# Walking humanoid robot, 1,400 mm

## Who needs it
University labs and integrators write their own walking and handling software. They need a complete machine with human proportions, small enough for an ordinary room. They add their own tools and sensors, and they expect falls, mistakes and repairs.

## Targets
- About 400 robots a year.
- 1,400 mm tall; at most 600 mm wide and 300 mm deep with the arms hanging.
- At most 50 kg ready to run, so that two people can lift it.
- 24 driven axes.
- Hips and knees turn at 200 rpm or more, to catch a stumble. Knees bend by at least 120 degrees.
- 3 kg at each hand, at full reach. The hands needn't grasp.
- With both loads, it can hold its weight over the toes of one foot.
- Two hours' running on one charge, from a 48 V supply.
- Battery changed in under a minute, without tools.
- It sees the floor and people ahead.

## Where it works
- Indoors, on dry, level floors, at 10 to 35 °C.
- No cable loops outside the body that could catch on furniture.
- During trials it hangs from an overhead safety line by two points. Either one must carry the whole robot and its loads.

## Stopping
- A button on the robot and a handheld remote both cut the power to the joints. The computers stay on.
- No single fault may defeat either stop.
- Releasing the button must not start anything.

## Service
- A lab technician can reach and replace any joint's motor with hand tools.

## Design

**What the joints must carry**

I start with the weight. At the brief's limits the robot is 50 kg with 6 kg in its hands. The hips are 126 mm from the middle, so standing on one leg asks 56 × 9.81 × 0.126 = 69 N m of hip roll. Leaning onto the toes, 159 mm before the ankle, asks 87 N m of ankle pitch. An arm held straight out has its load about 0.49 m from the shoulder: 14 N m, plus about 8 for the arm itself, so 22 N m.

These loads fall into two groups, so I want two sizes of drive. The axes go six to each leg, five to each arm, one to the waist and one to the neck.

The speed target settles the gearing. A strain wave gear of 100 to 1 would need a motor at 20,000 rpm to give 200 at the hip. I take two planetary stages of 5, which is 25 to 1. The large motor's 6.3 N m peak gives 6.3 × 25 × 0.92 = 145 N m, and its 6,400 rpm gives 256. The small one peaks at 50 N m and reaches 336 rpm. Continuous ratings are 30 and 13 N m.

The large drive is 86 mm across and 62 long, the small one 62 by 60. Both are hollow, because cables may not loop outside. Their wire tubes leave 10 and 7 mm.

**Where bending, not torque, picks the size**

Seven joints get the large drive: hip pitch, hip roll, both knees and the waist. Turning the trunk needs little torque, but with both loads held forward it bends the waist with about 42 N m, and I estimate 190 when the hips pull at their peak. The large crossed roller bearing bears 276. The trunk's 7.5 mm power cable wouldn't pass the small drive's 7 mm bore either.

Hip yaw is the awkward one. Its 50 N m of torque is enough on one leg until the thigh leans 46 degrees (69 × sin 46° = 50), but the leg bends it with an estimated 130 N m. I keep the small drive and put a head before it with the large bearing and the large bolt faces. Two rigid bearings on one shaft would fight each other, so the drive's own output runs in a 6805 ball bearing that floats in a steel sleeve.

**Knees direct, ankles by rods**

The knee travels from -30 to 137 degrees. Over 167 degrees a crank and rod would come close to both dead centres, so the drive sits on the knee's axis, in a ring at the top of the shank. The thigh forks round it. The outer cheek is bolted to the output and the inner one runs on a 6803 bearing. Elbows are built alike.

The ankle's two axes lie only 15 mm apart, and the lower one is 45 mm above the floor. Two drives 62 mm across can't sit there. They go into the calf, one above the other on an 8 mm plate of 7075, and work the heel through 26 mm cranks and rods. Rods moving the same way pitch the foot; rods moving opposite ways roll it. The heel pin lies 32 mm behind the ankle, so the pair gives 2 × 50 × 32/26 × 0.9 = 111 N m in pitch with the sole level.

Each rod then carries 50/0.026 = 1.9 kN, and an estimated 5.2 kN at the corners of the range. That is why crank and pin are one piece of 42CrMo4, hardened to 34 HRC. A second bearing, a 6708 round each output, shares the overhung force. Both its rings are bonded, since 0.05 mm of play in their seats would leave the crossed roller bearing 5.1 kN of its 3.83. At the corners the two bearings would still bear about 3.2 kN of 2.2 and 8.4 of 3.83: missed. There the drives' torque must stay below 23 N m, or the bearings must grow. A cast steel cross carries the weight.

**Bones and skin**

The limbs must be hollow, curved and stiff, with 400 or 800 of each piece a year. Milling them from solid would turn most of each block into chips. Die casting needs a steel tool for each of some thirty shapes at these small numbers. I choose investment casting in A356 with walls of about 3 mm, machined only where something seats. The thigh's outer half has 3.5 mm, because it takes the knee's torque.

Thighs, shanks, upper arms, yokes and pelvis are split lengthwise, so that drives and cables can be laid in. Where a drive's seat straddles the split, I cut it last, with the halves bolted together on dowel sleeves. The price is that such halves stay a numbered pair.

Drive housings, flanges and shafts are round, so they are turned, with the seats that must run true cut in one chucking. The covers are PC-ABS mouldings, mostly 2.5 mm thick, parted where the body is widest so that they leave the tool. For moulds, 400 a year is few; I accept that for a thin, even skin. The fan duct and hip cable guards are sintered from PA12.

The feet are cast plates as large as the sole, with 5 mm of rubber below. The shoe covers stand 0.6 mm above the plate's rim and bear no load. The hands are fixed fists, since nothing asks them to grasp.

**Power, cables and stopping**

I buy the motors, gear sets, bearings, computers, cameras and battery. The pack has 13 cells in series, 46.8 V and 10 Ah: 468 Wh, or 234 W for two hours. It slides into a bay in the torso's back and is held by one thumb screw. Its socket floats, so the bay alone carries the pack.

Power and a CAN pair run from drive to drive inside the limbs: through the bores at the pitch and yaw joints of hip and shoulder, and past the drives at the roll joints, knees and elbows. A whole leg draws up to 60 A, too much for the 15 A plugs at each drive, so at hip and knee the leg's cable is spliced past them. The waist turns 160 degrees each way from its middle, and 420 mm of free trunk cable takes that at 380 degrees a metre.

Two switches in series feed the joints, and each of the stop button's two contacts opens one. Braking motors push current back, so a 4.7 ohm resistor takes about 680 W at 56.5 V. A 50 mm fan moves about 3 l/s through the torso, which 56 W of electronics warm by 16 K.

**Putting it together**

Drives are built and tested on the bench. The pelvis closes round three of them. Each leg is built from shank and foot upward, and hung on its hip roll drive. The torso frame goes on the waist and gets its drives, electronics and covers; then come the arms and the head. Cables are threaded before their plugs go on. To open a pelvis or thigh, the technician first draws the 5 mm dowels by their M3 threads.

**Check against the brief**

- Size: met. 1,400 mm tall, about 515 wide over the elbow caps and 268 deep from toe to stop button.
- Mass: 42 kg in my budget, of which the drives are about 19; to be weighed.
- 24 axes: met.
- Knee bend: met, 137 degrees. Speed: met unloaded, with 256 rpm at 48 V and 208 when the battery is down to 39 V; to be tested under load. That leaves 8 rpm for load; if the test shows that to be too little, the pack's cut-off must rise, or the motors be wound faster.
- 3 kg at full reach: missed as a lasting load. 22 N m is within the shoulder's 50 peak but above its continuous 13, so the motor's temperature limits the time. The fist has no fixing for a tool, which must take its place on the wrist.
- Over the toes of one foot: missed as a lasting stance, met for short spells with 111 N m against 87. The linkage gains torque toward the ends of pitch. Continuous torque is only 29.
- One-legged standing also exceeds the hip's continuous 30 N m, even at 42 kg (52 N m). Walking loads each hip half the time, which heats it like 52 × √0.5 = 37 N m: still too much. Hip roll needs more continuous torque or cooling.
- Two hours: to be tested; it holds if the average stays below 234 W.
- Battery change: no tools needed; the time is to be tested.
- Sight: to be tested. The visor's slit limits how steeply the depth camera looks down: it sees the floor from 1.5 m on.
- Heat: about 51 °C inside at 35 °C outside, without the shoulder drives' heat, which has to be added; to be tested.
- No outside loops: met when standing; the cables' slack at the ends of knee and elbow travel is to be tested.
- Safety line: met for an upright pull by the eyes' rating, if a spreader bar keeps the straps off the head. A sudden catch without slack pulls 2 × 56 = 112 kg, and one eye may have to take it all. An M5 eye bears only 70, so both are M10 to DIN 580, for 230 kg, or 170 at a slant, in 26 mm bosses with faced tops. A drop with slack pulls more; how much slack the eyes and the frame allow is to be tested. Both ratings hold only in the ring's plane. The rings face forward, so a robot that topples forward or back pulls across them. DIN 580 rules such a pull out, so swivel eyes must replace these.
- Stop button: met for one failed contact or switch; other faults are to be worked out and tested. Releasing it starts nothing, because each contact also clears its switch's latch. The computers stay on, as their 12 V bypasses the switches. Remote stop: missed, since its signal passes through one computer.
- Service: missed in part. A cable threaded through a drive must lose its plug first, and the leg's splices have to be unsoldered. At the ankle drives a bonded 6708 bearing lies over the screws' heads and must be warmed to come off. Hand tools do the rest.
- Falls: not shown; the blow on castings and gears has to be worked out, then tested.
- Buyers' own sensors: missed; a mount and an outside plug have to be drawn.

Two weaknesses remain. There are no brakes, so the robot sinks when it is stopped. Each driver board shorts its motor when the power goes, to slow the joints. Only the charge left on the board then holds the short; by how much it slows them, and for how long, is to be tested. As the robot can still topple, trials need the safety line, and near people it stays on it. The cables across knees and elbows flex on radii of under four diameters, so they are wear parts, whose life has to be tested before release.

**Next**

The model below has none of these changes yet; 1 to 3 and 5 hold up its release, 4 that of the legs.

1. Remote stop: a safety-rated receiver opens each switch by its own output, also when the radio link fails. Its place in the torso and its wires to the switches have to be worked out.
2. Shoulders: large drives for pitch and roll, 30 N m against 22; they add width and mass, and the torso frame, links, yokes and covers have to be drawn anew round them. The elbows' continuous 13 N m, against about 9 for the load and 3 for the forearm, are to be tested.
3. Service: plugs and splices that hand tools release. Their contacts have to pass the drives' cable bushes, 9.6 and 6.6 mm wide, and still bear the leg's current. The ankles' 6708 bearings need seats that have no play and yet come apart cold.
4. Ask the buyer how long it must stand over its toes: lasting needs three times the ankles' continuous torque and 69 N m at the hip. Ask also whether it may stay on the line near people; if not, hips and knees need brakes.
5. Other misses: hip roll that lasts at walking's 37 N m, larger ankle bearings or a torque limit at the corners, swivel eyes, and a mount and outside plug for buyers' sensors.

design.py (build123d, millimetres) builds the pieces and their assembly, and ends with product, the parts list, where each made piece names the folder of its shop programs. Its other words: bodies: what moves as one, the first standing still; joins: how the copies of a body hold; joints: a tree, each at 0 in the pose drawn; loops: pins that close a linkage; couples: gears, screws, belts and cables; cables: drawn only; order: each copy with the way it comes from, and how far; show: about six seconds of the product at work; yearly: how many are made in a year; spec: the ratings, loads, sizes and flows of such a product; drives: what moves each axis; tools: tool points with their payload; balances: it walks, flies, swims or balances; tolerances: datums, sizes and fits that matter, by piece. Part 1 of 5:

FILE: design.py
"""A walking humanoid, 1,400 mm tall, with 24 driven axes. It faces -y and its left is +x.

Limbs are hollow aluminium castings, covers are moulded, and two sizes of one hollow planetary drive move every joint.
Each link is drawn upright for the left side, around the joint that carries it.
"""
import math
from collections import defaultdict
from functools import cache
from typing import NamedTuple

from build123d import *


# ---------------------------------------------------------------- skeleton: each joint from the one before
HIP = Vector(126, -3, 0)  # roll centre, from the middle of the pelvis
HIP_CANT = 15  # the pitch axis falls outward
HIP_NECK = 53  # pitch output to roll centre
HIP_YAW = Vector(0, -14, -86)
KNEE = Vector(0, 26, -237)
ANKLE = Vector(0, 27, -363)
ANKLE_DROP = 15  # pitch axis to roll axis
ANKLE_HEIGHT = 45  # roll axis above the floor
WAIST = Vector(0, 0, 142)
SHOULDER = Vector(140, 25, 226)
SHOULDER_ROLL = Vector(56, 0, -18)
ARM_YAW = Vector(16, 0, -63)
ELBOW = Vector(0, 0, -113)
FOREARM_YAW = Vector(0, 0, -155)
WRIST = Vector(0, 0, -82)
NECK = Vector(0, 25, 309)

# Degrees from the upright stance: pitch swings back, roll and yaw go outward.
RANGE = {"hip pitch": (-180, 140), "hip roll": (-15, 130), "hip yaw": (-90, 230), "knee": (-30, 137), "ankle pitch": (-39, 39), "ankle roll": (-15, 15),
         "shoulder pitch": (-170, 160), "shoulder roll": (-22, 140), "arm yaw": (-150, 150), "elbow": (-131, 15), "forearm yaw": (-150, 150),
         "waist": (-230, 90), "neck": (-35, 35)}
POSE = {"left hip pitch": -11, "left hip roll": -4.5, "left hip yaw": 7, "left knee": 12,
        "right hip pitch": -8, "right hip roll": -1.5, "right hip yaw": 2, "right knee": 42, "right ankle pitch": -5, "right ankle roll": 0,
        "left shoulder pitch": 2, "left shoulder roll": 19, "left arm yaw": 0, "left elbow": -23, "left forearm yaw": 0,
        "right shoulder pitch": 13, "right shoulder roll": 11, "right arm yaw": 0, "right elbow": -12, "right forearm yaw": 0,
        "waist": 6, "neck": 0}

# ---------------------------------------------------------------- walls and fasteners
CAST_WALL = 3
COVER_WALL = 2.5
DRAFT = 1.5
STOCK = 0.8  # on cast pads that are faced
GLUE = 0.15  # bond line under panes and trims
SEAM = 0.4  # between neighbouring covers
FAR = 450  # reaches through any piece
PITCH = {2.5: 0.45, 3: 0.5, 4: 0.7, 5: 0.8, 6: 1, 8: 1.25, 10: 1.5}  # ISO 261 coarse
CLEAR = {2.5: 2.9, 3: 3.4, 4: 4.5, 5: 5.5}  # ISO 273 medium
SINK = {2.5: 5.2, 3: 6.5, 4: 7.6, 5: 9.2}  # counterbores
SUNK_HEAD = {3: 6.72, 4: 8.96}  # ISO 10642
DRILL_POINT = 140


# ---------------------------------------------------------------- drives
class Drive(NamedTuple):
    """Diameters of one size of drive. Its output face is z = 0 and it reaches back to -length."""
    name: str
    d: float
    length: float
    screw: float  # output and mounting screws
    flange: float
    pilot: float
    output_circle: float
    spigot: float
    mount_circle: float
    roller: tuple  # crossed roller bearing: bore, outside, width
    shoulder: float  # of flange and carrier, on the bearing's inner ring
    carrier_circle: float  # screws clamp that ring between flange and carrier, and three pins pass the torque
    carrier_screws: int
    gear: float
    gear_screw: tuple  # eight draw the ring gear's flange onto the bearing's split outer ring: diameter, length
    gear_dowel: tuple  # four pass the ring gear's torque to the housing: diameter, length
    sun: float
    stator: float
    air_gap: float
    rotor_bore: float
    ball: tuple  # rotor bearings: bore, outside, width
    tube: float
    dowel: tuple  # two pass the torque from the housing to its link: diameter, length
    rated: float  # N m
    peak: float
    rpm: float


LARGE = Drive("Large", 86, 62, 5, 60, 24, 50, 64, 76, (40, 65, 10), 47, 30, 6, 69, (3, 12), (4, 10), 16, 80, 61, 54, (17, 26, 5), 11, (5, 12), 30, 145, 256)
SMALL = Drive("Small", 62, 60, 4, 40, 18, 32, 44, 54, (25, 41, 8), 29, 18, 3, 48, (2.5, 10), (3, 8), 11, 56, 40, 33, (15, 24, 5), 8, (3, 8), 13, 50, 336)
RATIO = 25  # two planetary stages of 5, which pass 92% of the torque
# The leg's bending, 130 N m at the hip's peak, passes the small hip yaw drive by a head with the large drive's bearing (276 N m) and faces.
# The waist has the large drive: its bearing takes the trunk's bending, 42 N m with both loads held forward and 190 at the hips' peak, and its bore the trunk cable.
YAW_HEAD, YAW_DROP = LARGE._replace(name="Yaw", length=29.5), 21.5  # YAW_DROP: from the head's output to the drive's
YAW_CLAMP_D, YAW_HUB_SEAT = 43.4, -8.5
# That head's bearing alone locates the shaft. In place of its crossed roller the hip yaw drive has a 6805 ball bearing, whose outer ring slides in a steel sleeve.
YAW_BEARING = (25, 37, 7)
# Large drive: six M4 put 25 kN on the inner ring, 70 MPa on the shoulder, and it lifts at 270 N m. The gear's screws are tightened to 2 kN each (small: 1.2), and its dowels take 1 kN each at peak torque.
GEAR_FLANGE_T, GEAR_SCREW_GRIP, GEAR_DOWEL_GRIP, GEAR_DOWEL_ANGLE = 5, 4, 3.5, 9  # GRIP: how far each reaches into the flange
FLANGE_T, PILOT_H, NOSE, LIP, SPIGOT_H = 7, 2, 8, 1.5, 1.5  # NOSE: the output stands this far before the housing
GEAR_L, CARRIER_T, SUN_L, SUN_COLLAR = 13.5, 4.5, 3.5, 1.2
CARRIER_PIN_L, CARRIER_GRIP, CLAMP_GAP = 7, 12, 0.1  # CLAMP_GAP: a shaft or a bore is this much shorter than the ring that is clamped there
STACK, WINDING, MAGNET_GAP = 13, 2, 0.4
HUB_WEB, SHIELD_T, SHIELD_RIM, BOARD_T, CAP_T = 5.5, 1.5, 4, 1.6, 2
JOURNAL, JOURNAL_L, JOURNAL_BORE, JOURNAL_FLOAT = (17, 26, 5), 6, 13, 0.6  # 6803 bearing on the rear cap; its outer ring slides in the fork
TUBE_WALL, BUSH_LAP, BUSH_GAP = 0.5, 0.2, 0.4  # the wire tube; the bushes at both its ends stand BUSH_LAP inside its bore, and the rear one BUSH_GAP from its end
BALL_SEAT, BALL_SHAFT, BALL_SLIDE = -0.02, 0.012, 0.03  # a ball bearing is tight on one ring only, N7 or m5; the other slides
BOND = 0.02  # play for retaining compound at the crossed roller bearings, whose slim rings bear no press
REAM_PRESS, REAM_CLOSE, REAM_SLIP = -0.02, 0.03, 0.05  # holes for m6 pins
DOWEL, DOWEL_L, SHIELD_PIN, SPRING_PIN_GRIP = 3, 8, (2, 6), 0.04
BACK_FACE_W = 3  # of the disc cutter that faces a housing's seat from behind
CAP_SCREW, CAP_SCREW_ANGLES = 2.5, (60, 120, 240, 300)
PLUG_R, PLUG_Y, PLUG, PLUG_SLOT = 19.3, 8, (5.6, 15.6, 13), 6  # two sockets end to end, in and out, each with its plug
# A leg's 60 A would overload these plugs. At hip and knee the leg's cables are spliced in one hood over both, so that their contacts carry only that drive's own current.
SPLICE, SPLICE_GAP, SPLICED = (9, 24, 7), 0.3, ("hip pitch", "hip roll", "hip yaw", "knee")
SPLICE_R = PLUG_R + (PLUG[0] + SPLICE[0]) / 2
# The rotor's sensor reaches through the end shield to 0.5 from its ring, over the ring's outer edge: 67 mT radial and 71 tangential, of the 20 to 80 that it works with.
# The output's ring adds 6 mT at most there, which the controller subtracts; it gives its own sensor 67 and 21 mT or more.
SENSOR, SENSOR_WINDOW, OUTPUT_SENSOR_GAP = (4.5, 4.5, 4), 8, 2.3
# The stator's five stiff, sleeved leads run straight back from the winding, through the end shield into the board, 2 or more outside the magnets.
PHASE_PITCH, PHASE_LEAD, HEAT_LEAD = 11.6, (1.9, 2.8, 5), (0.7, 1.4, 3)  # hole in the board, sleeve, hole in the shield
BRIDGE_IN, BRIDGE_ROOM = 8.4, (20, 17, 0.7)  # the transistors' row lies this far inside the leads; its pocket in the rear cap: width, run, shift toward the leads
HEAT_PAD, TRANSISTOR_H = (6, 34), 1
POWER_PINS = {"Drive connector": ((-5.4, -0.4), 2.3), "Power connector": ((-3.6, 3.6), 3.8), "Signal connector": ((), 1)}  # y of each pin, hole
JOINT_GAP = 1  # between links that turn on each other
HUB_T, MOUNT_FLOOR = 5, 2.7  # metal under the heads of the output and mounting screws
HUB_FACE = 104  # a link on a large drive is faced this wide, to clear the mounting screws
DRIVE_PLAY = 0.4  # round a housing in its link
YOKE_FLOOR = 9  # of a yoke's front half, and of the torso frame

# Seats: where a drive's output face lies in the link that holds its housing (CASE), and in the link that it turns (HUB).
X, Y, Z = Vector(1, 0, 0), Vector(0, 1, 0), Vector(0, 0, 1)
HIP_AXIS = X.rotate(Axis.Y, HIP_CANT)
HIP_PITCH_CASE = Plane(X * HIP.X - HIP_AXIS * HIP_NECK, Y, HIP_AXIS)
HIP_PITCH_HUB = Plane((-HIP_NECK, -HIP.Y, 0), Y, X)
HIP_ROLL_SEAT = Plane((0, -32, 0), -X, -Y)
HIP_YAW_HUB = Plane(HIP_YAW, X, Z)
YAW_CASE = Plane((0, 0, 0), Y, Z)
KNEE_CASE = Plane((34, 0, 0), -Z, X)
KNEE_HUB = Plane(KNEE + KNEE_CASE.origin, -Z, X)
ANKLE_CASES = (Plane((0, 35, -124), -X, Y), Plane((0, 35, -188), X, Y))  # x is the way that each crank points
WAIST_CASE = Plane(WAIST, Y, Z)
SHOULDER_PITCH_CASE = Plane(SHOULDER, -Y, X)
SHOULDER_PITCH_HUB = Plane(-SHOULDER_ROLL, Y, X)
SHOULDER_ROLL_SEAT = Plane((0, -30, 0), -X, -Y)
ARM_YAW_HUB = Plane(ARM_YAW, X, Z)
ELBOW_CASE = Plane((32, 0, 0), -Z, X)
ELBOW_HUB = Plane(ELBOW + ELBOW_CASE.origin, -Z, X)
FOREARM_CASE = Plane(FOREARM_YAW, Y - X, -Z)
FOREARM_HUB = Plane((0, 0, 0), X, -Z)
NECK_CASE = Plane(NECK, -Y, Z)
SIDE, FRONT = Plane.YZ, Plane.XZ  # sketches in (y, z) with +x out, and in (x, z) with -y out

# ---------------------------------------------------------------- legs. Rows are (z, x0, x1, y0, y1, fullness)
HIP_RING_R, HIP_RING_FACES, HIP_WEB = 47, (31, 39), 80  # front and back
# The leg's cable crosses the roll drive's rear cap under a guard, which turns with it and lies flush in the link's back
HIP_GUARD_T, HIP_GUARD_FROM, HIP_GUARD_R, HIP_GUARD_BOSS, HIP_GUARD_SCREWS = 2.5, -23, 35, 9, ((-29, -39.6), (-29, 39.6))
GUIDE_BASE, GUIDE_AT, GUIDE_LEAN = (12, 10, 1), (19, -38), 22  # in the yoke it slides through a guide, which keeps it off the link's rim
HIP_YOKE_ROWS = ((-86, -58, 58, -72, 44, 2), (-70, -56, 56, -72, 47, 2.3), (-50, -52, 52, -73, 56, 3), (-25, -47, 47, -73, 61, 3.5), (0, -45, 45, -73, 62, 3.5))
HIP_YOKE_FACES, HIP_SADDLE = (66, 52), -42  # front and back flats; floor of the fork
HIP_YOKE_SCREWS = ((-40, -68), (40, -68))
HIP_RIB, HIP_RIB_X = ((-80, -84), (-80, -12), (-30, -12), (-30, -44), (2, -76), (2, -84)), (27, 33)  # two, from the front cheek to the floor's hub
HIP_RIB_TIE, HIP_FLOOR_HUB = ((-80, -25), (-80, -12), (-30, -12), (-30, -25)), 76
HIP_PLATE, HIP_PLATE_SCREW = ((-29, 33), (29, 33), (34, -20), (32, -56), (-32, -56), (-34, -20)), (0, -49)
THIGH_ROWS = ((-1, -58, 58, -58, 58, 2), (-25, -58, 58, -59, 58, 2.15), (-55, -57, 57, -60, 57, 2.4), (-90, -53, 53, -56, 51, 2.7), (-135, -46, 46, -46, 44, 3),
              (-170, -42, 42, -37, 47, 3.3), (-195, -47, 47, -31, 61, 3.5), (-215, -52, 52, -28, 74, 3.7), (-237, -54, 54, -27, 79, 3.8))
THIGH_SCOOP = ((-64, -22), (-53.5, -44), (-33.5, -165), (-40, -186), (-80, -186), (-80, -22))
THIGH_FLANK, THIGH_FLANK_TURN = ((64, -70), (53, -86), (43, -170), (58, -184), (80, -184), (80, -70)), 28
THIGH_FORK = ((-60, -186), (18, -180), (41, -137), (90, -137), (90, -300), (-60, -300))
THIGH_WALLS = (3.5, CAST_WALL)  # the outer half takes the knee's torque
THIGH_SCREWS = ((-44, -37), (45, -37), (-33, -93), (38, -93), (-22, -168), (14, -158))
KNEE_RING_R, KNEE_RING_W, KNEE_FACE, KNEE_CAP_D = 50, 46, 51, 72
SHANK_NECK = ((-49, -6), (-41, -72), (-39.5, -118), (-30, -135), (20, -135), (24, -44))
KNEE_CABLE_WAY = ((-3, -39), (-3, -51.5), (-25, -46), (-19, -34))
SHANK_ROWS = ((-55, -19, 19, -22, 22, 2.6), (-66, -30, 30, -31, 33, 2.6), (-84, -40, 40, -36, 53, 3), (-110, -46, 46, -38, 69, 3.5), (-150, -48, 48, -39, 70, 3.4),
              (-188, -47, 47, -36, 70, 3.4), (-220, -42, 42, -29, 69, 3.4), (-255, -37, 37, -17, 67, 3.3), (-300, -36, 36, -9, 65, 3.4), (-340, -37, 37, -8, 65, 3.8), (-382, -37, 37, -8, 65, 3.8))
SHIN_BEVEL = Plane((23, -47, -10), z_dir=(0.58, -0.8, -0.14))
SHANK_SCREWS, SHIN_SCREW = ((-22, -82), (20, -78), (0, -277), (28, -292)), (-30.5, -156)  # M4 and M3
SHANK_RECESS, SHANK_RECESS_FLOOR = ((-9, -66), (11, -66), (8, -74), (-14, -74)), Plane((-30.6, 0, -70), z_dir=(-0.83, -0.03, 0.55))  # under the knee, on the inner side
SHANK_TIP = ((-40, -300), (-5, -300), (7, -320), (15, -372), (24, -379), (36, -376), (46, -350), (66, -336), (90, -336), (90, -400), (-40, -400))
SHANK_NOTCH, SHANK_NOTCH_W, SHANK_HEEL_W = -300, 50, 62
ROD_WAY = (61, -224)  # width and top of the opening for the rods
EAR_RIB, EAR_RIB_X = (16, 72), 27.5  # inside each ear, from the ankle pin up
CALF_PANEL, CALF_PANEL_T = ((14, -84), (-12, -104), (-10, -170), (28, -232), (48, -196), (48, -116)), 1.5
ANKLE_PLATE, ANKLE_PLATE_T, ANKLE_SCREW_IN, ANKLE_SCREW_GRIP = (72, 126), 8, 12, 4  # a screw stands this far from each dowel, under the calf panel
# A 6708 bearing round each ankle drive's flange shares the rod's overhung force: at 50 N m it takes 1.2 of its 2.2 kN, and leaves the crossed roller 3.1 of its 3.83
CRANK_BEARING, CRANK_BEARING_FLOOR, CRANK_STEP = (40, 50, 6), 3.2, 1.5
# A crank and its pin are one piece, hardened to 34 HRC and ground. The drive's 50 N m bend the pin with 230 MPa when the sole is level, and with 620 at the corners of the range
CRANK_R, CRANK_T, CRANK_FLOOR, CRANK_END_D = 26, 6.5, 2.5, 14
CRANK_SHOULDER, CRANK_ROOT_R, GRINDING = (11, 8), 0.3, 0.2  # the shoulder under the ball: diameter, height; GRINDING: stock on a ground face
HEEL_PIN = Vector(18, 32, ANKLE_HEIGHT + ANKLE_DROP)
HEEL_SLEEVE_D, HEEL_WALL, HEEL_BLOCK = 12, 5, 10  # the heel pin lies in a steel sleeve; the casting round that, and its half width
ROD_D, ROD_END_H, ROD_END_THREAD, ROD_GRIP, ROD_BALL, ROD_BALL_W = 8, 42, 25, 14, 15.9, 12  # ISO 12240-4 M8
ROD_EYE, ROD_NUT = (22, 7), (13, 4)  # a narrow eye, for 20 degrees of tilt; ISO 4035
PIN_SCREW, PIN_TAP, PIN_SHORT, PIN_PLAY = 5, 7.2, 0.2, 0.01  # a screw in each pin's end clamps the ball against its shoulder
ROD_TUBE, ROD_THREAD = (11, 2.1), 19  # the longer rod buckles at 22 kN; its drive pushes with 1.9 when the sole is level, and 5.2 at the corners of the range
ROD_LIFT = 1  # with the sole square a crank's pin stands this far above level, and so keeps equally clear of both dead centres
ANKLE_PIN, BUSH = 8, (10, 7.5, 15, 1)  # ISO 3547 bush: outside, length, flange, flange thickness
ANKLE_SHAFT, ANKLE_SHAFT_PRESS = 7.98, 7.95  # the pins are f7, as these bushes ask; the holes that grip them
CROSS = (46, 22, 17)  # along the pitch pin, along the roll pin, arms' thickness
SOLE_T, SOLE_R, FOOT_PLATE_T, FOOT_LUG_T = 5, 14, 6, 8
WELT, WELT_GAP = SOLE_T + 4.6, 0.6  # the foot plate backs the whole sole; the covers end at this height, their gates' vestiges just clear of its rim, and bear no load
SPINE, SPINE_W = ((-142, 6), (-142, 15), (-30, 32.5), (37, 32.5), (64, 13), (64, 6)), 8  # from toe to heel, under the cross
SOLE = ((18, -159), (38, -136), (49, -96), (47, -56), (41, -10), (46, 52), (31, 78))  # half outlines and facets are mirrored in x
TOE_FACETS = ((18, -159, 5), (38, -136, 5), (49, -96, 5), (47, -54, 5), (45, -62, 31), (42, -98, 41), (17, -118, 44), (16, -149, 29), (17, -157, 17), (33, -130, 27))
TOE_OPENING = ((16, -115), (35, -88), (42, -64), (43, -40))
TOE_NOTCH, TOE_BUMPER = ((16, 0), (13, 16)), ((11.5, -157), (12.5, -141))  # the foot plate's nose shows through the toe cap
INSTEP_FACETS = ((15, -113, 5), (34, -87, 5), (41.5, -60, 5), (39, 30, 5), (13, -111, 42), (31, -86, 39), (38, -58, 35), (17, -44, 68), (17, 28, 68), (37, 28, 35))
TONGUE_FACETS = ((24, -50, 5), (30, 10, 5), (17, -44, 70), (9, -30, 105), (10, 8, 105))  # its tip passes between the shank's ears at full roll
INSTEP_OPENING = ((-25, 112), (-21, 58), (-14, 39), (0, 33), (2.2, 0), (60, 0), (60, 112))
HEEL_FACETS = ((41, -20, 5), (46, 52, 5), (31, 78, 5), (40.5, -18, 30), (45, 50, 36), (29, 75, 36), (43, 22, 68), (42, 46, 68), (26, 66, 68))
HEEL_OPENING = ((-40, 0), (1.4, 0), (3.2, 33), (18, 53), (50, 62), (55, 62), (56, 90), (-40, 90))  # its wings slope under the shank at full roll
SHOE_SCREWS = {"toe": ((-20, -130), (20, -130)), "instep": ((-24, -66), (24, -66)), "heel": ((-16, 62), (16, 62))}

# ---------------------------------------------------------------- pelvis and torso. Facets are corner points (x, y, z)
PELVIS_FACETS = ((42, 0, 141), (65, 0, 118), (64, 0, 60), (45, 0, -28), (24, 0, -47),
                 (28, -36, 141), (38, -62, 124), (54, -44, 108), (31, -78, 88), (52, -50, 44), (29, -80, 46), (23, -71, -6), (38, -48, -18), (18, -42, -44),
                 (28, 36, 141), (50, 48, 112), (30, 68, 100), (50, 50, 44), (28, 68, 20), (38, 46, -18), (18, 36, -44))
PELVIS_RECESSES = ((((35, 126), (24, 92)), 61, 6), (((13, 52), (22, 34), (17, -2)), 73, -9))  # half outline, floor, lean of the floor
PELVIS_BOSS_R, PELVIS_SCREWS = 47.5, ((-52, 100), (52, 100), (-21, -32), (21, -32))
PELVIS_NOTCH, PELVIS_NOTCH_Y = (30, 9), 22  # each upper screw is reached through one
IMU, IMU_SCREWS = (40, 22, 10), ((-16, 0), (16, 0))
PELVIS_BOARD, PELVIS_BOARD_SCREWS = (64, 32), ((-19, 0), (19, 0))
PELVIS_UNITS = {"Inertial unit": (Plane((0, 56, 90), X, -Y), IMU_SCREWS), "Pelvis board": (Plane((0, 55, 50), X, -Y), PELVIS_BOARD_SCREWS)}
PELVIS_PLUGS = {"trunk": ("Power connector", 0, 5), "left leg": ("Power connector", 10.8, -5), "right leg": ("Power connector", -10.8, -5),
                "waist": ("Drive connector", 26, 5), "inertial": ("Signal connector", -26, 5)}
CHEST_FACETS = ((54, 25, 299), (130, 25, 272), (131, 25, 182), (100, 25, 140),
                (38, -56, 255), (70, -30, 274), (122, -18, 262), (124, -36, 232), (122, -38, 180), (34, -80, 226), (36, -87, 160), (60, -76, 146),
                (50, 84, 284), (120, 72, 258), (120, 80, 186), (72, 118, 240), (72, 118, 150))
RIB_FACETS = ((127, 25, 200), (108, 25, 92), (93, 25, 20), (60, 25, -1),
              (100, -30, 200), (96, -42, 92), (78, -40, 22), (44, -44, 1), (36, -84, 170), (62, -80, 96), (18, -86, 90), (42, -76, 20),
              (102, 80, 200), (90, 80, 92), (78, 78, 22), (50, 76, 0.5), (68, 117, 200), (67, 117, 20))
TORSO_BLEND, BELLY_STEP = 9, 2
BELLY_LINE = ((30, 149), (46, 130), (76, 86), (150, 78), (150, -20))  # where the chest ends
BACK_LINE = 82.5
CHEST_PLATE, CHEST_PLATE_FACE = ((27, 145), (41, 127), (15, 88)), 91
CHEST_SCOOP, CHEST_SCOOP_DEPTH = ((27, 150), (16, 132)), 3.5  # in the plate's upper edge
BELLY_TRIM = ((31, 43), (60, 94), (66, 90), (42, 23))
BELLY_VENTS, BELLY_VENT = ((-27, 11), (0, 11), (27, 11)), (23, 6)
# A fan draws about 3 l/s in at belly and loin, over the computers and the power board, and blows it out at the back through a duct: 56 W warm it by 16 K
FAN, FAN_BORE, FAN_HUB, FAN_Z, FAN_SCREWS = (50, 50, 15), 47, 25, 233, ((-20, -20), (20, -20), (-20, 20), (20, 20))
DUCT, DUCT_WALL, DUCT_FLOOR, FAN_BOSS_H = (58, 52), 1.5, 3, 8
BACK_VENTS, BACK_VENT = tuple((x, FAN_Z + 7 * k) for x in (-14, 14) for k in range(-3, 4)), (25, 4.8)
LOIN_VENTS, LOIN_VENT = tuple((10 * k, 12.5) for k in range(-4, 5)), (7, 11)
CLAVICLE = ((70, 276), (116, 262), (116, 255), (66, 260))
CLAVICLE_LAND, CLAVICLE_LAND_AT = ((71, 273), (71, 279), (108, 268), (108, 262)), 22  # blunts the recess's upper lip
NECK_LAND = ((7.5, 257.2), (22, 261.7), (29.5, 267), (35, 275), (40, 279.8), (46, 288))  # blunts the lip before the collar
# Each cover is gated on its rim, a front one on the left and a rear one on the right. The rim opposite is relieved, so that the gate's vestige can't hold the seam open
CHEST_GATE_Z, BELLY_GATE_Z, GATE_RELIEF = 182, 72, (13, 0.5)  # length, depth
MICROPHONES, MICROPHONE_D = tuple((x, 227) for x in (-46, -27, 27, 46)), 2.5  # their holes in the chest
CHEST_HEM, CHEST_HEM_H = ((50, 136), (82.5, 96.5), (150, 89), (150, 60), (50, 60)), 1.2  # a raised lip along the chest's lower edge, on each side
EYE_SPOTS, EYE_Z, EYE_BOSS = ((-82, SHOULDER.Y), (82, SHOULDER.Y)), 291, 26  # lifting eyes, M10: one may have to take a catch of 112 kg
SCREEN_AT, SCREEN_D, BEZEL_D = Vector(0, -80, 189), 46, 60
COLLAR_ROWS = ((236, -64, 64, -65, 88, 2.3), (262, -60, 60, -52, 82, 2.3), (285, -53, 53, -33, 76, 2.15), (308, -48, 48, -23, 73, 2))
COLLAR_HEM = ((-80, 238), (-50, 238), (-16, 270), (100, 270), (100, 220), (-80, 220))
COLLAR_SCREWS, COLLAR_SEAT = ((-42, NECK.Y), (42, NECK.Y)), COLLAR_ROWS[-1][0] - COVER_WALL  # under the neck
COLLAR_FILLET, COLLAR_LEAN, COLLAR_LUG_CHAMFER = COVER_WALL / 2, 0.4, 0.7  # a cove inside its top, which leans with the wall; the frame's lugs clear it
FRAME = ((44, 0), (68, 26), (72, 140), (104, 186), (104, 262))
FRAME_Y, FRAME_WALL, CRADLE_R = (-10, 62), 4, 37.5
FRAME_RIB, FRAME_RIB_X = ((-11, 8), (-11, 15), (10, 30), (61, 30), (61, 8)), (27, 31)  # two, from the waist's hub to the back wall and the battery's bay
BATTERY, BATTERY_AT, BAY_DEPTH, BATTERY_LOCK, LOCK_POST = (116, 150, 86), Vector(0, 42, 107), 52, Vector(0, 120, 197), 14
BATTERY_SOCKET, BATTERY_SOCKET_AT = (30, 12, 11), (24, 160)  # its nose in the bay; off centre, so that the pack goes in one way only
# The socket floats on two shoulder screws, whose heads take the push of plugging in. It gives way further than the pack can in its bay, so the bay alone carries the pack
SOCKET_SCREWS, SOCKET_FLOAT, SOCKET_LEAD_IN, SOCKET_BOSS_H, BAY_PLAY = ((-21, 0), (21, 0)), 0.8, 1.5, 8.5, 0.5
SOCKET_SCREW = (5, 6, 4, 8)  # shoulder and its length, thread and its length
FRAME_WINDOWS = (((54, 90), (-15, 95)), ((24, 14), (-40, 212)), ((24, 14), (40, 212)))  # before the pack, and for the wires to the back: size, place
TRUNK_CLIP, TRUNK_CLIP_AT = (10, 10, 1.5), Vector(18, 23, 112)  # from its screw to the cable, width, wall
COVER_POSTS = {"chest": (Vector(84, -36, 160),), "belly": (Vector(50, -62, 68),), "back": (Vector(88, 88, 168), Vector(60, 92, 256)), "loin": (Vector(68, 80, 56),)}  # mirrored in x
DECK, DECK_T, DECK_Z, DECK_SCREWS = (140, 196), 2, 118, ((-64, 34), (64, 34), (-64, 130), (64, 130))
DECK_WAY, DECK_WAYS = (14, 26, 6), tuple((x, z) for x in (-56, 56) for z in (154, 190))
COMPUTER, COMPUTER_Z, COMPUTER_SCREWS = (84, 72, 30), (92, 172), ((-37, -31), (37, 31), (37, -31), (-37, 31))
POWER_BOARD, POWER_BOARD_Z, POWER_BOARD_SCREWS, STANDOFF = (110, 90), 90, ((-50, -40), (50, -40), (-50, 40), (50, 40)), 6
POWER_PLUG, SIGNAL_PLUG = (8.2, 15.6, 16), (6, 12.4, 10)
BOARD_PLUGS = {"battery": ("Power connector", BATTERY_SOCKET_AT[0], 30), "legs": ("Power connector", 0, -28), "left arm": ("Drive connector", 30, -34), "right arm": ("Drive connector", -30, -34),
               "neck": ("Drive connector", -16, -34), "vision": ("Signal connector", -49, 22), "motion": ("Signal connector", -49, 4), "leg buses": ("Signal connector", 49, 4),
               "arm buses": ("Signal connector", 49, 22), "brake": ("Drive connector", -49, -22), "monitor": ("Signal connector", 49, -14),
               "stop": ("Signal connector", 37, 36), "power": ("Signal connector", -37, 36),
               "control": ("Signal connector", 49, -28), "fan": ("Signal connector", 15, 36)}  # x, z from the middle of the power board
STANDOFF_D = 4.2  # M3 clinch standoff
RESISTOR, RESISTOR_SCREWS, RESISTOR_AT = (38, 25, 10), ((-15, 0), (15, 0)), (46, 238)  # the brake resistor, on the frame's back wall, 43 above the pack
RESISTOR_PAD = (38, 34, 6)  # the wall is this much thicker there, and carries a thermostat on its other side
# The thermostat, as sold; its pad is left bare
BIMETAL_THERMOSTAT_CAP = 17  # cap's brim
BIMETAL_THERMOSTAT_CAP_H = 4.5  # top of the cap's collar
BIMETAL_THERMOSTAT_BODY = 15  # body diameter
BIMETAL_THERMOSTAT_BODY_H = 11  # top of the body
BIMETAL_THERMOSTAT_TOP = 20  # top of the tabs
BIMETAL_THERMOSTAT_TAB = 6.3  # tab width
BIMETAL_THERMOSTAT_TAB_T = 0.8  # tab thickness
BIMETAL_THERMOSTAT_PITCH = 24  # between the screws
BIMETAL_THERMOSTAT_HOLE = 3.4  # screw hole
BIMETAL_THERMOSTAT_LONG = 32  # length over the bracket
THERMOSTAT_SCREWS, THERMOSTAT_EAR_H, THERMOSTAT_TABS = tuple((0, k * BIMETAL_THERMOSTAT_PITCH / 2) for k in (-1, 1)), 0.7, (-6, 6)
SPEAKER, SPEAKER_AT = (36, 24, 16), (24, 36)
RECEIVER, RECEIVER_AT, AERIAL = (16, 26, 8), (-59, 90), (4, 30)  # for the remote control; its aerial stands on the deck, behind the plastic covers
BUTTON_D, BUTTON_DEPTH, BUTTON_NUT_T, BUTTONS, BACK_FACE = 16, 34, 2.5, ((42, 214), (-42, 214)), 118
STOP_HEAD = ((10, 0), (10, 5), (6.5, 5), (6.5, 13), (15, 13), (15, 20), (13, 25), (8, 27), (0, 27))
# The power button, as sold
PANEL_PUSH_BUTTON_BARREL = 16  # barrel thread, major diameter
PANEL_PUSH_BUTTON_HEAD = 18  # head diameter
PANEL_PUSH_BUTTON_HEAD_H = 2  # head height
PANEL_PUSH_BUTTON_BUTTON = 12  # button diameter
PANEL_PUSH_BUTTON_RAISE = 0.3  # how far the button stands above the head
PANEL_PUSH_BUTTON_TRAVEL = 2.5  # button travel
PANEL_PUSH_BUTTON_THREAD_L = 15  # threaded length behind the panel's front
PANEL_PUSH_BUTTON_DEPTH = 26  # depth behind the panel's front, without the tabs
PANEL_PUSH_BUTTON_TABS = [[-4.0, 0], [0, 0], [4.0, 0]]  # tabs' places, x and y
PANEL_PUSH_BUTTON_TAB_L = 7  # tab length
PANEL_PUSH_BUTTON_NUT = 18  # nut across flats
PANEL_PUSH_BUTTON_PANEL = 2  # panel thickness for which the nut is drawn
PANEL_PUSH_BUTTON_RING = []  # diameter of the light ring, on lit sizes

# ---------------------------------------------------------------- head
HEAD_ROWS = ((-3, -34, 34, -82, 40, 2), (18, -46, 46, -90, 47, 2.05), (45, -54, 54, -94, 54, 2.2), (75, -60, 60, -96, 61, 2.55), (100, -61, 61, -99, 64, 2.6),
             (135, -57, 57, -92, 60, 2.55), (163, -50, 50, -79, 48, 2.55), (184, -39, 39, -60, 33, 2.4), (197, -24, 24, -36, 19, 2.2), (203, -8, 8, -11, 7, 2))
HEAD_WALL, MASK_STEP = 3.5, 1.7
JAW_LINE = ((-110, -1), (-72, -1), (-20, 26), (0, 40), (90, 56), (90, -20), (-110, -20))
CHEEK = Plane((27, -90, 62), z_dir=(0.68, -0.69, -0.24))  # one facet each side
MASK = ((53, 101), (47, 62), (33, 28), (20, 19), (15, 25))
MASK_LAND = ((-110, 28), (-68, 29), (-61, 62), (-63, 75), (-59, 97.5), (-110, 99))  # blunts the lip on each side of the mask
VISOR, BROW = (83, 86, 19), (160, 66, 14)  # height above the neck, width, height of the slit
BROW_GATE_ROOM = 0.4  # the brow pane ends short of its recess, as room for the gate's vestige
CHIN_VENT = (9.5, 30, 11)
JAW_GUARD, JAW_GUARD_T = ((-32, 118), (-44, 100), (-49, 64), (-55, 36), (-72, 17), (-72, 2), (-20, 28), (-2, 41), (-2, 69), (-23, 77), (-33, 96)), 1.6
EAR_Z, EAR_FACE = 102, 63
NECK_POST_R, NECK_POST_H, MAST_Y, MAST_T, MAST_W, MAST_H = 47, 58, 41, 6, 56, (168, 138)
MAST_WEB = ((16, 31), (33.5, 31), (28.5, 36), (23, 40), (16, 43))  # from each mast to the neck's wall
FACE_SCREWS, HELMET_SCREWS = ((-21, 160), (21, 160)), ((-20, 128), (20, 128))
# The depth camera stands close behind the visor and looks down through it: it sees the floor from 1.5 m on
CAMERA, CAMERA_SCREWS, CAMERA_AT, CAMERA_TILT = (71, 14, 11), ((-22.5, 0), (22.5, 0)), Vector(0, -69, 89), 15
BRACKET, BRACKET_ARM, BRACKET_SCREWS = (54, 20, 3), (8, 10), ((-11, 88), (11, 88))
BROW_CAMERA, BROW_WINDOW, VISOR_LAP = (14, 10, 35), (30, 10), 1.8
CAMERA_WAY, CAMERA_WAYS = 7, ((0, VISOR[0]), (0, BROW[0]))

# ---------------------------------------------------------------- arms
SHOULDER_RING_R, SHOULDER_RING_W, SHOULDER_DISC_R = 40, 48, 32
SHOULDER_CHANNEL = ((-26, 20), (11, 20), (11, 33), (-26, 33))  # opens the top access hole into the drive's bore
SHOULDER_YOKE_ROWS = ((-63, -26, 58, -42, 42, 2), (-50, -28, 57, -45, 45, 2.3), (-32, -35, 52, -50, 50, 2.9), (-15, -40, 46, -53, 53, 3.3), (0, -41, 42, -54, 54, 3.4))
SHOULDER_FACE, SHOULDER_CAP_D, SHOULDER_CAP_CIRCLE = 49, 62, 51
SHOULDER_SADDLE = ((-60, -52), (-20, -44), (30, -34), (70, -34), (70, 60), (-60, 60))
SHOULDER_YOKE_SCREWS = ((-13, -54.5), (45, -54.5))
UPPER_ARM_ROWS = ((-1, -42, 42, -42, 42, 2), (-25, -42, 42, -43, 43.5, 2.3), (-55, -41, 41, -36.5, 42, 2.6), (-78, -41, 41, -35, 39, 3.4), (-96, -44, 44, -37.5, 38.5, 4), (-113, -45, 45, -39, 39, 4.3))
UPPER_ARM_FORK = ((-60, -54), (-22, -54), (-22, -72), (20, -72), (60, -90), (60, -170), (-60, -170))
UPPER_ARM_SCREWS = ((-35, -24), (35, -24), (30, -69))
ELBOW_RING_R, ELBOW_RING_W, ELBOW_FACE, ELBOW_CAP_D = 37, 32, 43, 52
ELBOW_NECK = ((-22, -29), (-3, -50), (-19, -77), (-22, -92), (26, -92), (26, -26))
# The half barrel round the forearm's drive, as (radius, level from the output). The drive's torque warps its ends, so they are thick; its waist passes the covers' pillar
FOREARM_BARREL = ((0, -3), (34.5, -3), (36, -9), (36, -29), (34, -35), (34, -43), (36, -49), (36, -59.5), (27.5, -70), (0, -70))
FOREARM_BARREL_COVE = 2  # inside, between the barrel and its roof
FOREARM_ROWS = ((-49, -23, 23, -26, 32, 3.2), (-68, -33, 33, -36, 39, 2.8), (-98, -41, 41, -44, 43, 2.4), (-125, -41, 41, -42, 42, 2.15), (-154, -38, 38, -38, 38, 2))
FOREARM_BEVEL, FOREARM_SCREW = ((2, -44), (-49, -107), (-70, -107), (-70, -44)), (-10, -78.5)
FOREARM_PAD, FOREARM_PAD_H = ((-5, 0), (17, 1), (17, 18), (10, 32), (-5, 33)), 1.2  # a shield on the bevel: half outline, from FOREARM_PAD_AT down the slope
FOREARM_PAD_AT, FOREARM_TIE, FOREARM_PILLAR = 34, (-36.5, -116), (4.5, 30)  # two more screws, into a pillar, tie the covers together in front
FOREARM_NOTCH = ((-22, -29), (-22, -60), (-8.9, -60), (-19, -77), (26, -70), (26, -26))  # round the elbow link's neck
WRIST_CONE, WRIST_BORE, WRIST_SPIGOT = ((37.5, 0), (33, -38), (25.5, WRIST.Z)), 42, 12
WRIST_EAR, WRIST_CAP_D, WRIST_GROOVE = (22, 28.2), 24, -50
WRIST_HOLE, WRIST_HOLE_Z = 4.5, -30  # one on each side of the cone
PALM = ((19, 0), (21, -15), (38, -25), (40, -66))  # half outline in (y, z)
PALM_X, PALM_FLOOR = (-18, 14), 4
HAND_BACK_FACETS = ((17, -3.5, 0), (37, -25, 0), (39, -66, 0), (12, -9, 8), (26, -29, 12), (29, -60, 10))
FINGER = ((9, -77.5, 11), (-14, -84, 9.5), (-32, -81, 8))  # knuckles: x, z, radius; the four fingers are alike
FINGER_W, FINGER_PITCH, FINGER_SCREW, KNUCKLE_CAP_D = 18, 19.5, -50, 18
THUMB, THUMB_W, THUMB_Y, THUMB_SCREW = ((-28.5, -20, 10), (-37, -37, 9.5), (-39, -56, 8.5)), 22, 22, -32
CAP_PLAY, CAP_RECESS = 0.3, 0.8
CAP_GATE_FLAT = 0.4  # on the rim of a cap that lies in a recess, as room for the gate's vestige


# ================================================================ features that many pieces share
ON_BASE = (Align.CENTER, Align.CENTER, Align.MIN)


class Cut(NamedTuple):
    """A machined feature: drill, tap, ream, sink (flat bottom), mill (round pocket or spot face), bore (H7), slot (along run),
    cone (countersink), back (a face cut from behind, through a bore) or step (all round a boss, with a face mill if it is as wide as run)."""
    kind: str
    at: Vector
    way: Vector
    d: float
    depth: float
    run: Vector = Vector()


def cuts(kind, plane, start, end, d, spots=((0, 0),), run=(0, 0)):
    """One feature at each spot of the plane, from level start to level end."""
    way = plane.z_dir * math.copysign(1, end - start)
    return [Cut(kind, plane.from_local_coords((u, v, start)), way, d, abs(end - start), plane.x_dir * run[0] + plane.y_dir * run[1]) for u, v in spots]


def pilot_hole(cut):
    """Diameter and full depth of the drilling that a feature needs."""
    if cut.kind == "tap":
        return cut.d - PITCH[cut.d], cut.depth + 2 * PITCH[cut.d]
    return (round(cut.d - 0.2, 1), cut.depth + 0.8) if cut.kind == "ream" else (cut.d, cut.depth)


def cutters(cut):
    """The solids that a feature takes away."""
    if cut.kind == "slot":
        with BuildPart() as slot:
            with BuildSketch(Plane(cut.at + cut.run / 2, cut.run, cut.way)):
                SlotCenterToCenter(cut.run.length, cut.d)
            extrude(amount=cut.depth)
        return [slot.part]
    plane, solids = Plane(cut.at, z_dir=cut.way), []
    if cut.kind == "cone":
        return [Solid.make_cone(cut.d / 2, 0, cut.depth, plane)]
    if cut.kind == "step":
        return [plane * ring(cut.d, cut.d + 2 * (cut.run.length or cut.d / 2), 0, cut.depth)]
    if cut.kind != "drill":
        solids.append(Solid.make_cylinder(cut.d / 2, cut.depth, plane))
    if cut.kind in ("drill", "tap", "ream"):
        d, depth = pilot_hole(cut)
        solids.append(plane * turned(((0, 0), (d / 2, 0), (d / 2, depth), (0, depth + d / 2 / math.tan(math.radians(DRILL_POINT / 2))))))
    return solids


def machined(blank, features):
    with BuildPart() as piece:
        add(blank)
        add([solid for cut in features for solid in cutters(cut)], mode=Mode.SUBTRACT)
    return piece.part


def other_hand(shape):
    with BuildPart() as piece:
        mirror(shape, Plane.YZ)
    return piece.part


def flip(v, hand=-1):
    """A point or direction on the left (hand 1) or on the right (hand -1)."""
    v = Vector(v)
    return Vector(hand * v.X, v.Y, v.Z)


def handed(plane, hand):
    return Plane(flip(plane.origin, hand), flip(plane.x_dir, hand), flip(plane.z_dir, hand))


def whole(half):
    """A half outline and its mirror image."""
    return (*half, *((-u, v) for u, v in reversed(half)))


def polar(d, angles):
    return [(d / 2 * math.cos(math.radians(a)), d / 2 * math.sin(math.radians(a))) for a in angles]


@cache
def turned(outline):
    """An outline of (radius, z) revolved about z."""
    with BuildPart() as piece:
        with BuildSketch(Plane.XZ):
            Polygon(*outline, align=None)
        revolve(axis=Axis.Z)
    return piece.part


def ring(bore, outside, z0, z1):
    return turned(((bore / 2, z0), (outside / 2, z0), (outside / 2, z1), (bore / 2, z1)))


def rounds(plane, start, end, d, spots=((0, 0),), draft=0):
    """Round bosses or pins on the plane; with draft they widen from start to end."""
    way, length = plane.z_dir * math.copysign(1, end - start), abs(end - start)
    planes = [Plane(plane.from_local_coords((u, v, start)), plane.x_dir + plane.y_dir * 0.3, way) for u, v in spots]
    wide = d / 2 + length * math.tan(math.radians(draft))
    return [Solid.make_cone(d / 2, wide, length, p) if draft else Solid.make_cylinder(d / 2, length, p) for p in planes]


def grown(corners, by):
    """A polygon with its sides moved outward, anticlockwise."""
    points = [Vector(*c) for c in corners]
    if sum(a.cross(b).Z for a, b in zip(points, points[1:] + points[:1])) < 0:
        points.reverse()
    normals = [(b - a).normalized().cross(Z) for a, b in zip(points, points[1:] + points[:1])]
    return [p + (m + n) * (by / (1 + m.dot(n))) for p, m, n in zip(points, normals[-1:] + normals, normals)]


def profile(corners, radius=0, grow=0):
    with BuildSketch() as sketch:
        Polygon(*grown(corners, grow), align=None)
        if radius:
            fillet(sketch.vertices(), radius)
    return sketch.face()


def prism(plane, start, end, corners, radius=0, grow=0, flare=0):
    """A polygon with round corners, extruded between two levels of the plane; flare widens it toward the end."""
    first = plane.offset(start) * profile(corners, radius, grow)
    if flare:
        return Solid.make_loft([first.outer_wire(), (plane.offset(end) * profile(corners, radius, grow + flare)).outer_wire()], ruled=True)
    return Solid.extrude(first, plane.z_dir * (end - start))


def oblong(width, height, at=(0, 0)):
    return tuple((at[0] + u * width / 2, at[1] + v * height / 2) for u, v in ((-1, -1), (1, -1), (1, 1), (-1, 1)))


def slab(plane, start, end):
    return prism(plane, start, end, oblong(2 * FAR, 2 * FAR))


def half_section(row, axis, side, mid):
    """Half the outline of a row, on one side of the parting at x = mid or y = mid. Fullness 2 is an ellipse and 5 nearly square."""
    z, x0, x1, y0, y1, n = row
    a0, a1, high = (y0, y1, (x1 if side > 0 else x0) - mid) if axis == "x" else (x0, x1, (y1 if side > 0 else y0) - mid)
    k, centre, half = (8 * 2 ** (-1 / n) - 4) / 3, (a0 + a1) / 2, (a1 - a0) / 2
    leaning = half - min(k * abs(high) * math.tan(math.radians(DRAFT)), half / 8)
    poles = [(half, 0), (leaning, k), (k * leaning, 1), (-k * leaning, 1), (-leaning, k), (-half, 0)]
    poles = [(mid + high * b, centre + a, z) if axis == "x" else (centre + a, mid + high * b, z) for a, b in poles]
    return Wire([Edge.make_bspline(poles, [0, 0, 0, 0, 1, 1, 2, 2, 2, 2], 3), Edge.make_line(poles[-1], poles[0])])


def even(rows, count=26):
    """Rows at even steps, on curves that pass through the given ones without overshooting."""
    steps = [math.hypot(b[0] - a[0], max(abs(v - u) for u, v in zip(a[1:5], b[1:5]))) for a, b in zip(rows, rows[1:])]
    rates = [[(v - u) / h for u, v in zip(a, b)] for a, b, h in zip(rows, rows[1:], steps)]
    slopes = [rates[0], *([2 * p * q / (p + q) if p * q > 0 else 0 for p, q in zip(a, b)] for a, b in zip(rates, rates[1:])), rates[-1]]
    for i in range(count):
        s, k = i * sum(steps) / (count - 1), 0
        while k < len(steps) - 1 and s > steps[k]:
            s, k = s - steps[k], k + 1
        t, h = s / steps[k], steps[k]
        yield [(1 + 2 * t) * (1 - t) ** 2 * a + t * (1 - t) ** 2 * h * p + t * t * (3 - 2 * t) * b + t * t * (t - 1) * h * q
               for a, b, p, q in zip(rows[k], rows[k + 1], slopes[k], slopes[k + 1])]


@cache
def lofted(rows, axis, side, inset=0, mid=0, barrel=False):
    """One half of a smooth body through rows. With inset it lies that far under the skin, and runs past the parting and the open ends.
    barrel closes it beyond the last row, round about the joint's axis there."""
    if inset:
        near = [(rows[max(k - 1, 0)], rows[min(k + 1, len(rows) - 1)]) for k in range(len(rows))]
        rows = [[r[0], *(r[i] + inset * math.hypot(1, min(abs((b[i] - a[i]) / (b[0] - a[0])), 1.5)) * (1 if i % 2 else -1) for i in range(1, 5)), r[5]] for r, (a, b) in zip(rows, near)]
        past = math.copysign(0.2, rows[-1][0] - rows[0][0]) * inset
        rows[0][0] -= past
        rows[-1][0] += 0 if barrel else past
    if barrel:
        z, x0, x1, y0, y1, n = rows[-1]
        (a0, a1), (b0, b1) = ((y0, y1), (x0, x1)) if axis == "x" else ((x0, x1), (y0, y1))
        centre, radius, rows = (a0 + a1) / 2, (a1 - a0) / 2, list(rows)
        for c, s in polar(2, range(12, 85, 12)):
            full = (1 - s ** n) ** (1 / n)
            a, b = (centre - radius * c, centre + radius * c), (mid + (b0 - mid) * full, mid + (b1 - mid) * full)
            rows.append((z + math.copysign(radius * s, z - rows[0][0]), *(b + a if axis == "x" else a + b), n - (n - 2) * 0.6 * s * s))
    body = Solid.make_loft([half_section(r, axis, side, mid - side * inset * 0.2) for r in even(rows)])
    return Solid(Shell([Face(face.outer_wire()) if face.is_planar else face for face in body.faces()]))


@cache
def faceted(facets, blend, inset=0, parting=(1, 0)):
    """A body of flat facets through corner points, mirrored in x, with blended edges. It is widest at the parting: (axis number, level)."""
    points = [list(p) for p in sorted({(s * x, y, z) for x, y, z in facets for s in (1, -1)})]
    axis, level = parting
    if min(p[axis] for p in points) == level:
        points += [[2 * level - v if i == axis else v for i, v in enumerate(p)] for p in points if p[axis] > level]
    for i in range(3):
        low, high = min(p[i] for p in points), max(p[i] for p in points)
        mid = level if i == axis else (low + high) / 2
        for p in points:
            p[i] -= blend * (p[i] - mid) / (high - mid if p[i] > mid else mid - low)
    with BuildPart() as core:
        ConvexPolyhedron(points, align=Align.NONE)
    return core.solid().offset_3d([], blend - inset, kind=Kind.ARC)


def output_spots(size):
    return polar(size.output_circle, range(-30, 211, 60) if size is YAW_HEAD else range(30, 360, 60))  # the head's sixth would lie under the yoke's cheek


def mount_spots(size):
    return polar(size.mount_circle, range(45, 360, 90))


def dowel_spots(size):
    """A housing has four dowel holes, and each link takes two of them."""
    return polar(size.mount_circle, range(0, 360, 90))


def on_side(spots, seat, toward, beyond=-1):
    return [(u, v) for u, v in spots if (seat.x_dir * u + seat.y_dir * v).dot(toward) > beyond]

def hub_cuts(size, seat, floor=HUB_T):
    """What a drive's output needs in the link that it turns: a face, the pilot's bore, the screw holes and a dowel hole."""
    through = floor + 0.5
    return (cuts("mill", seat, -STOCK - 0.2, 0, size.flange + 9) + cuts("bore", seat, 0, through, size.pilot)
            + cuts("drill", seat, 0, through, CLEAR[size.screw], output_spots(size)) + cuts("ream", seat, 0, through, DOWEL + REAM_SLIP, polar(size.output_circle, [0])))


def case_cuts(size, seat, toward=None, dowel_play=REAM_CLOSE):
    """What a drive's housing needs in the wall that holds it: the spigot's bore, a faced seat, counterbored screw holes and dowel holes. toward: the side that half a wall lies on."""
    floor = MOUNT_FLOOR - NOSE
    spots, dowels = (on_side(mount_spots(size), seat, toward), on_side(dowel_spots(size), seat, toward, 1)) if toward else (mount_spots(size), dowel_spots(size)[::2])
    return (cuts("bore", seat, -JOINT_GAP, -NOSE - STOCK - 0.5, size.spigot) + cuts("back", seat, -NOSE, -NOSE - BACK_FACE_W, size.d + 2 * DRIVE_PLAY)
            + cuts("sink", seat, -JOINT_GAP, floor, SINK[size.screw], spots) + cuts("drill", seat, floor, -NOSE - 0.2, CLEAR[size.screw], spots)
            + cuts("ream", seat, -JOINT_GAP, -NOSE - 0.5, size.dowel[0] + dowel_play, dowels))


def drive_room(size, seat, back=0):
    """The room of a drive behind its wall, and the hole in that wall, both as cast."""
    return rounds(seat, -NOSE - STOCK, -size.length - 1 - back, size.d + 2 * DRIVE_PLAY) + rounds(seat, 1, -NOSE - 2, size.spigot - 2)


def hub_boss(size, seat, top):
    return rounds(seat, -STOCK, top, size.flange + 7)


def hub_well(size, seat):
    return rounds(seat, HUB_T, FAR, size.flange + 1) + rounds(seat, -2, HUB_T + 1, size.pilot - 2)


def journal_boss(size, seat, top):
    return rounds(seat, -size.length - JOINT_GAP, top, JOURNAL[1] + 6)


def journal_core(size, seat):
    return rounds(seat, -size.length, -FAR, JOURNAL[1] - 3)


def journal_cuts(size, seat):
    return cuts("bore", seat, -size.length - JOINT_GAP, -size.length - JOURNAL_L - JOURNAL_FLOAT, JOURNAL[1] + BALL_SLIDE)


def cap_cuts(plane, face, d):
    return cuts("mill", plane, face + math.copysign(CAP_RECESS + 0.2, face), face, d + CAP_PLAY)


SPLIT_GRIP, SPLIT_THREAD, SPLIT_BOSS, SMALL_BOSS = 8, 13.5, 11, 9.5  # screws that join two halves
SLEEVE_WALL, SLEEVE_L = 1, 6  # dowel sleeves round the first and the last of them locate the halves
# A drive's seat that straddles the split is cut last, in one holding, with the halves bolted together on their sleeves. They then stay a numbered pair


def sleeve_spots(spots):
    return [spots[0], spots[-1]] if len(spots) > 1 else []


def split_cuts(plane, spots, tapped, reach, d=4):
    """The half on the plane's + side is tapped; the other is counterbored from reach."""
    sleeve_d = d + 2 * SLEEVE_WALL
    if tapped:
        return cuts("tap", plane, 0, SPLIT_THREAD, d, spots) + cuts("ream", plane, 0, SLEEVE_L / 2, sleeve_d + REAM_PRESS, sleeve_spots(spots))
    return (cuts("sink", plane, -reach, -SPLIT_GRIP, SINK[d], spots) + cuts("drill", plane, 0, -SPLIT_GRIP - 0.5, CLEAR[d], spots)
            + cuts("ream", plane, 0, -SLEEVE_L / 2 - 0.3, sleeve_d + REAM_CLOSE, sleeve_spots(spots)))


WELL_FLOOR, WELL_D = 2, 6.6  # sunk seats for the covers' M3 screws


def well_bosses(plane, level, spots, way=1):
    return rounds(plane, level, level + way * 60, WELL_D + 3.6, spots, 1)


def well_holes(plane, level, spots, way=1):
    return rounds(plane, level + way * WELL_FLOOR, level + way * 60, WELL_D, spots, 1) + rounds(plane, level - way, level + way * 3, CLEAR[3], spots)


# ================================================================ the drive
class Levels(NamedTuple):
    """Where the parts of a drive begin, from the output back."""
    roller: float
    gear: float
    motor: float
    stack: float
    balls: float
    shield: float
    board: float
    cap: float


def levels(size):
    gear = -NOSE - LIP - size.roller[2]
    motor = gear - GEAR_L - 0.5
    shield = motor - STACK - 2 * WINDING - 0.5
    return Levels(-NOSE - LIP, gear, motor, motor - WINDING, motor - HUB_WEB - 0.5, shield, shield - SHIELD_RIM, shield - SHIELD_RIM - BOARD_T)


def stepped(start, steps, inside=False, edge=0.3):
    """The outline (radius, z) of a shaft or bore from steps (diameter, to z), with a lead-in on each edge that stands out."""
    points, sign = [], -1 if inside else 1
    for k, (d, end) in enumerate(steps):
        r, way = d / 2, math.copysign(edge, end - start)
        before, after = (not 0 <= j < len(steps) or sign * (d - steps[j][0]) > 2 * edge for j in (k - 1, k + 1))
        points += [(r - sign * edge, start), (r, start + way)] if before else [(r, start)]
        points += [(r, end - way), (r - sign * edge, end)] if after else [(r, end)]
        start = end
    return tuple(points)


def bored(outlines):
    outside, inside = outlines
    return turned(outside + inside[::-1])


def cap_spots(size):
    return polar(size.d - 12, CAP_SCREW_ANGLES)


def carrier_spots(size, pins=False):
    step = 360 // size.carrier_screws
    return polar(size.carrier_circle, range(0, 360, 120) if pins else range(step // 2, 360, step))


def gear_flange(size):
    return size.stator - 1.6


def gear_spots(size, dowels=False):
    """The ring gear's screws or dowels, 1.2 inside its rim and between the housing's other holes."""
    if dowels:
        return polar(gear_flange(size) - 2.4 - size.gear_dowel[0], range(GEAR_DOWEL_ANGLE, 360, 90))
    return polar(gear_flange(size) - 2.4 - size.gear_screw[0], [22.5 + 45 * k for k in range(8)])


def gear_screw_seat(size):
    return levels(size).gear - GEAR_SCREW_GRIP + size.gear_screw[1]


def sensor_spot(size):
    return 0, (1 - size.rotor_bore) / 2


def leads(size):
    """Spot and sizes of the three phase leads and, between them, the thermistor's two."""
    radius = size.air_gap / 2 + 3
    return [((-math.sqrt(radius ** 2 - (k * PHASE_PITCH / 2) ** 2), k * PHASE_PITCH / 2), HEAT_LEAD if k % 2 else PHASE_LEAD) for k in range(-2, 3)]


def bridge_x(size):
    return leads(size)[2][0][0] + BRIDGE_IN


def shield_pin_seat(size):
    return Plane((size.d / 2, 0, levels(size).shield - SHIELD_RIM / 2), Y, X)


def plug_slot(start, end):
    reach = PLUG_Y + PLUG[1] / 2
    return cuts("slot", Plane.XY, start, end, PLUG_SLOT, [(PLUG_R, -reach)], (0, 2 * reach))


def housing_outlines(size):
    at, rear, front = levels(size), CAP_T + 0.2 - size.length, SPIGOT_H - NOSE
    return (stepped(rear, ((size.d, -NOSE), (size.spigot - 0.04, front))),
            stepped(rear, ((size.d - 4, at.shield), (size.stator + 0.05, at.stack), (gear_flange(size) + 0.03, at.gear + CLAMP_GAP),
                           (size.roller[1] + BOND, at.roller), (size.roller[1] - 4, -NOSE), (size.flange + 1, front)), inside=True))


def face_cuts(size):
    """The threads and dowel holes by which a housing is held."""
    d, length = size.dowel
    return cuts("tap", Plane.XY, -NOSE, -NOSE - 9, size.screw, mount_spots(size)) + cuts("ream", Plane.XY, -NOSE, -NOSE - length / 2, d + REAM_PRESS, dowel_spots(size))


def housing_cuts(size):
    screw, head, through = size.gear_screw[0], gear_screw_seat(size), levels(size).gear - 0.2
    return (face_cuts(size) + cuts("sink", Plane.XY, -NOSE, head, 2 * screw, gear_spots(size)) + cuts("drill", Plane.XY, head, through, CLEAR[screw], gear_spots(size))
            + cuts("ream", Plane.XY, -NOSE, through, size.gear_dowel[0] + REAM_PRESS, gear_spots(size, dowels=True)) + cuts("drill", shield_pin_seat(size), 0, -2.5, SHIELD_PIN[0]))


def make_housing(size):
    return machined(bored(housing_outlines(size)), housing_cuts(size))


def flange_outlines(size):
    at = levels(size)
    rear = at.gear + CLAMP_GAP
    return (stepped(rear, ((size.roller[0] - BOND, at.roller), (size.shoulder, -FLANGE_T), (size.flange - BOND, 0), (size.pilot - 0.03, PILOT_H))),
            stepped(rear, ((size.tube + 0.05, PILOT_H),), inside=True))


def flange_cuts(size):
    gear, screw = levels(size).gear, size.screw - 1
    return (cuts("tap", Plane.XY, 0, -FLANGE_T - 1.7, size.screw, output_spots(size)) + cuts("ream", Plane.XY, 0, -DOWEL_L / 2, DOWEL + REAM_PRESS, polar(size.output_circle, [0]))
            + cuts("sink", Plane.XY, PILOT_H, gear + CARRIER_GRIP, SINK[screw], carrier_spots(size)) + cuts("drill", Plane.XY, gear + CARRIER_GRIP, gear - 0.2, CLEAR[screw], carrier_spots(size))
            + cuts("ream", Plane.XY, gear + CLAMP_GAP, gear + CARRIER_PIN_L + 0.5, size.screw + BOND, carrier_spots(size, pins=True)))


def make_output_flange(size):
    return machined(bored(flange_outlines(size)), flange_cuts(size))


def rotor_hub_outlines(size):
    at = levels(size)
    rear = at.balls - 2 * size.ball[2]
    return (stepped(rear, ((size.rotor_bore - 0.04, at.stack), (size.rotor_bore + 2, at.motor))),
            stepped(rear, ((size.ball[1] + BALL_SEAT, at.balls), (size.ball[1] - 2.4, at.motor - HUB_WEB), (size.sun - 0.04, at.motor - SUN_COLLAR), (size.sun + 2.5, at.motor)), inside=True))


def make_rotor_hub(size):
    return bored(rotor_hub_outlines(size))


def shield_outlines(size):
    at = levels(size)
    return (stepped(at.balls, ((size.ball[0] - BALL_SLIDE, at.balls - 2 * size.ball[2]), (size.ball[0] + 2.4, at.shield), (size.d - 4.04, at.board))),
            stepped(at.balls, ((size.tube + 2, at.shield - SHIELD_T), (size.d - 18, at.board)), inside=True))
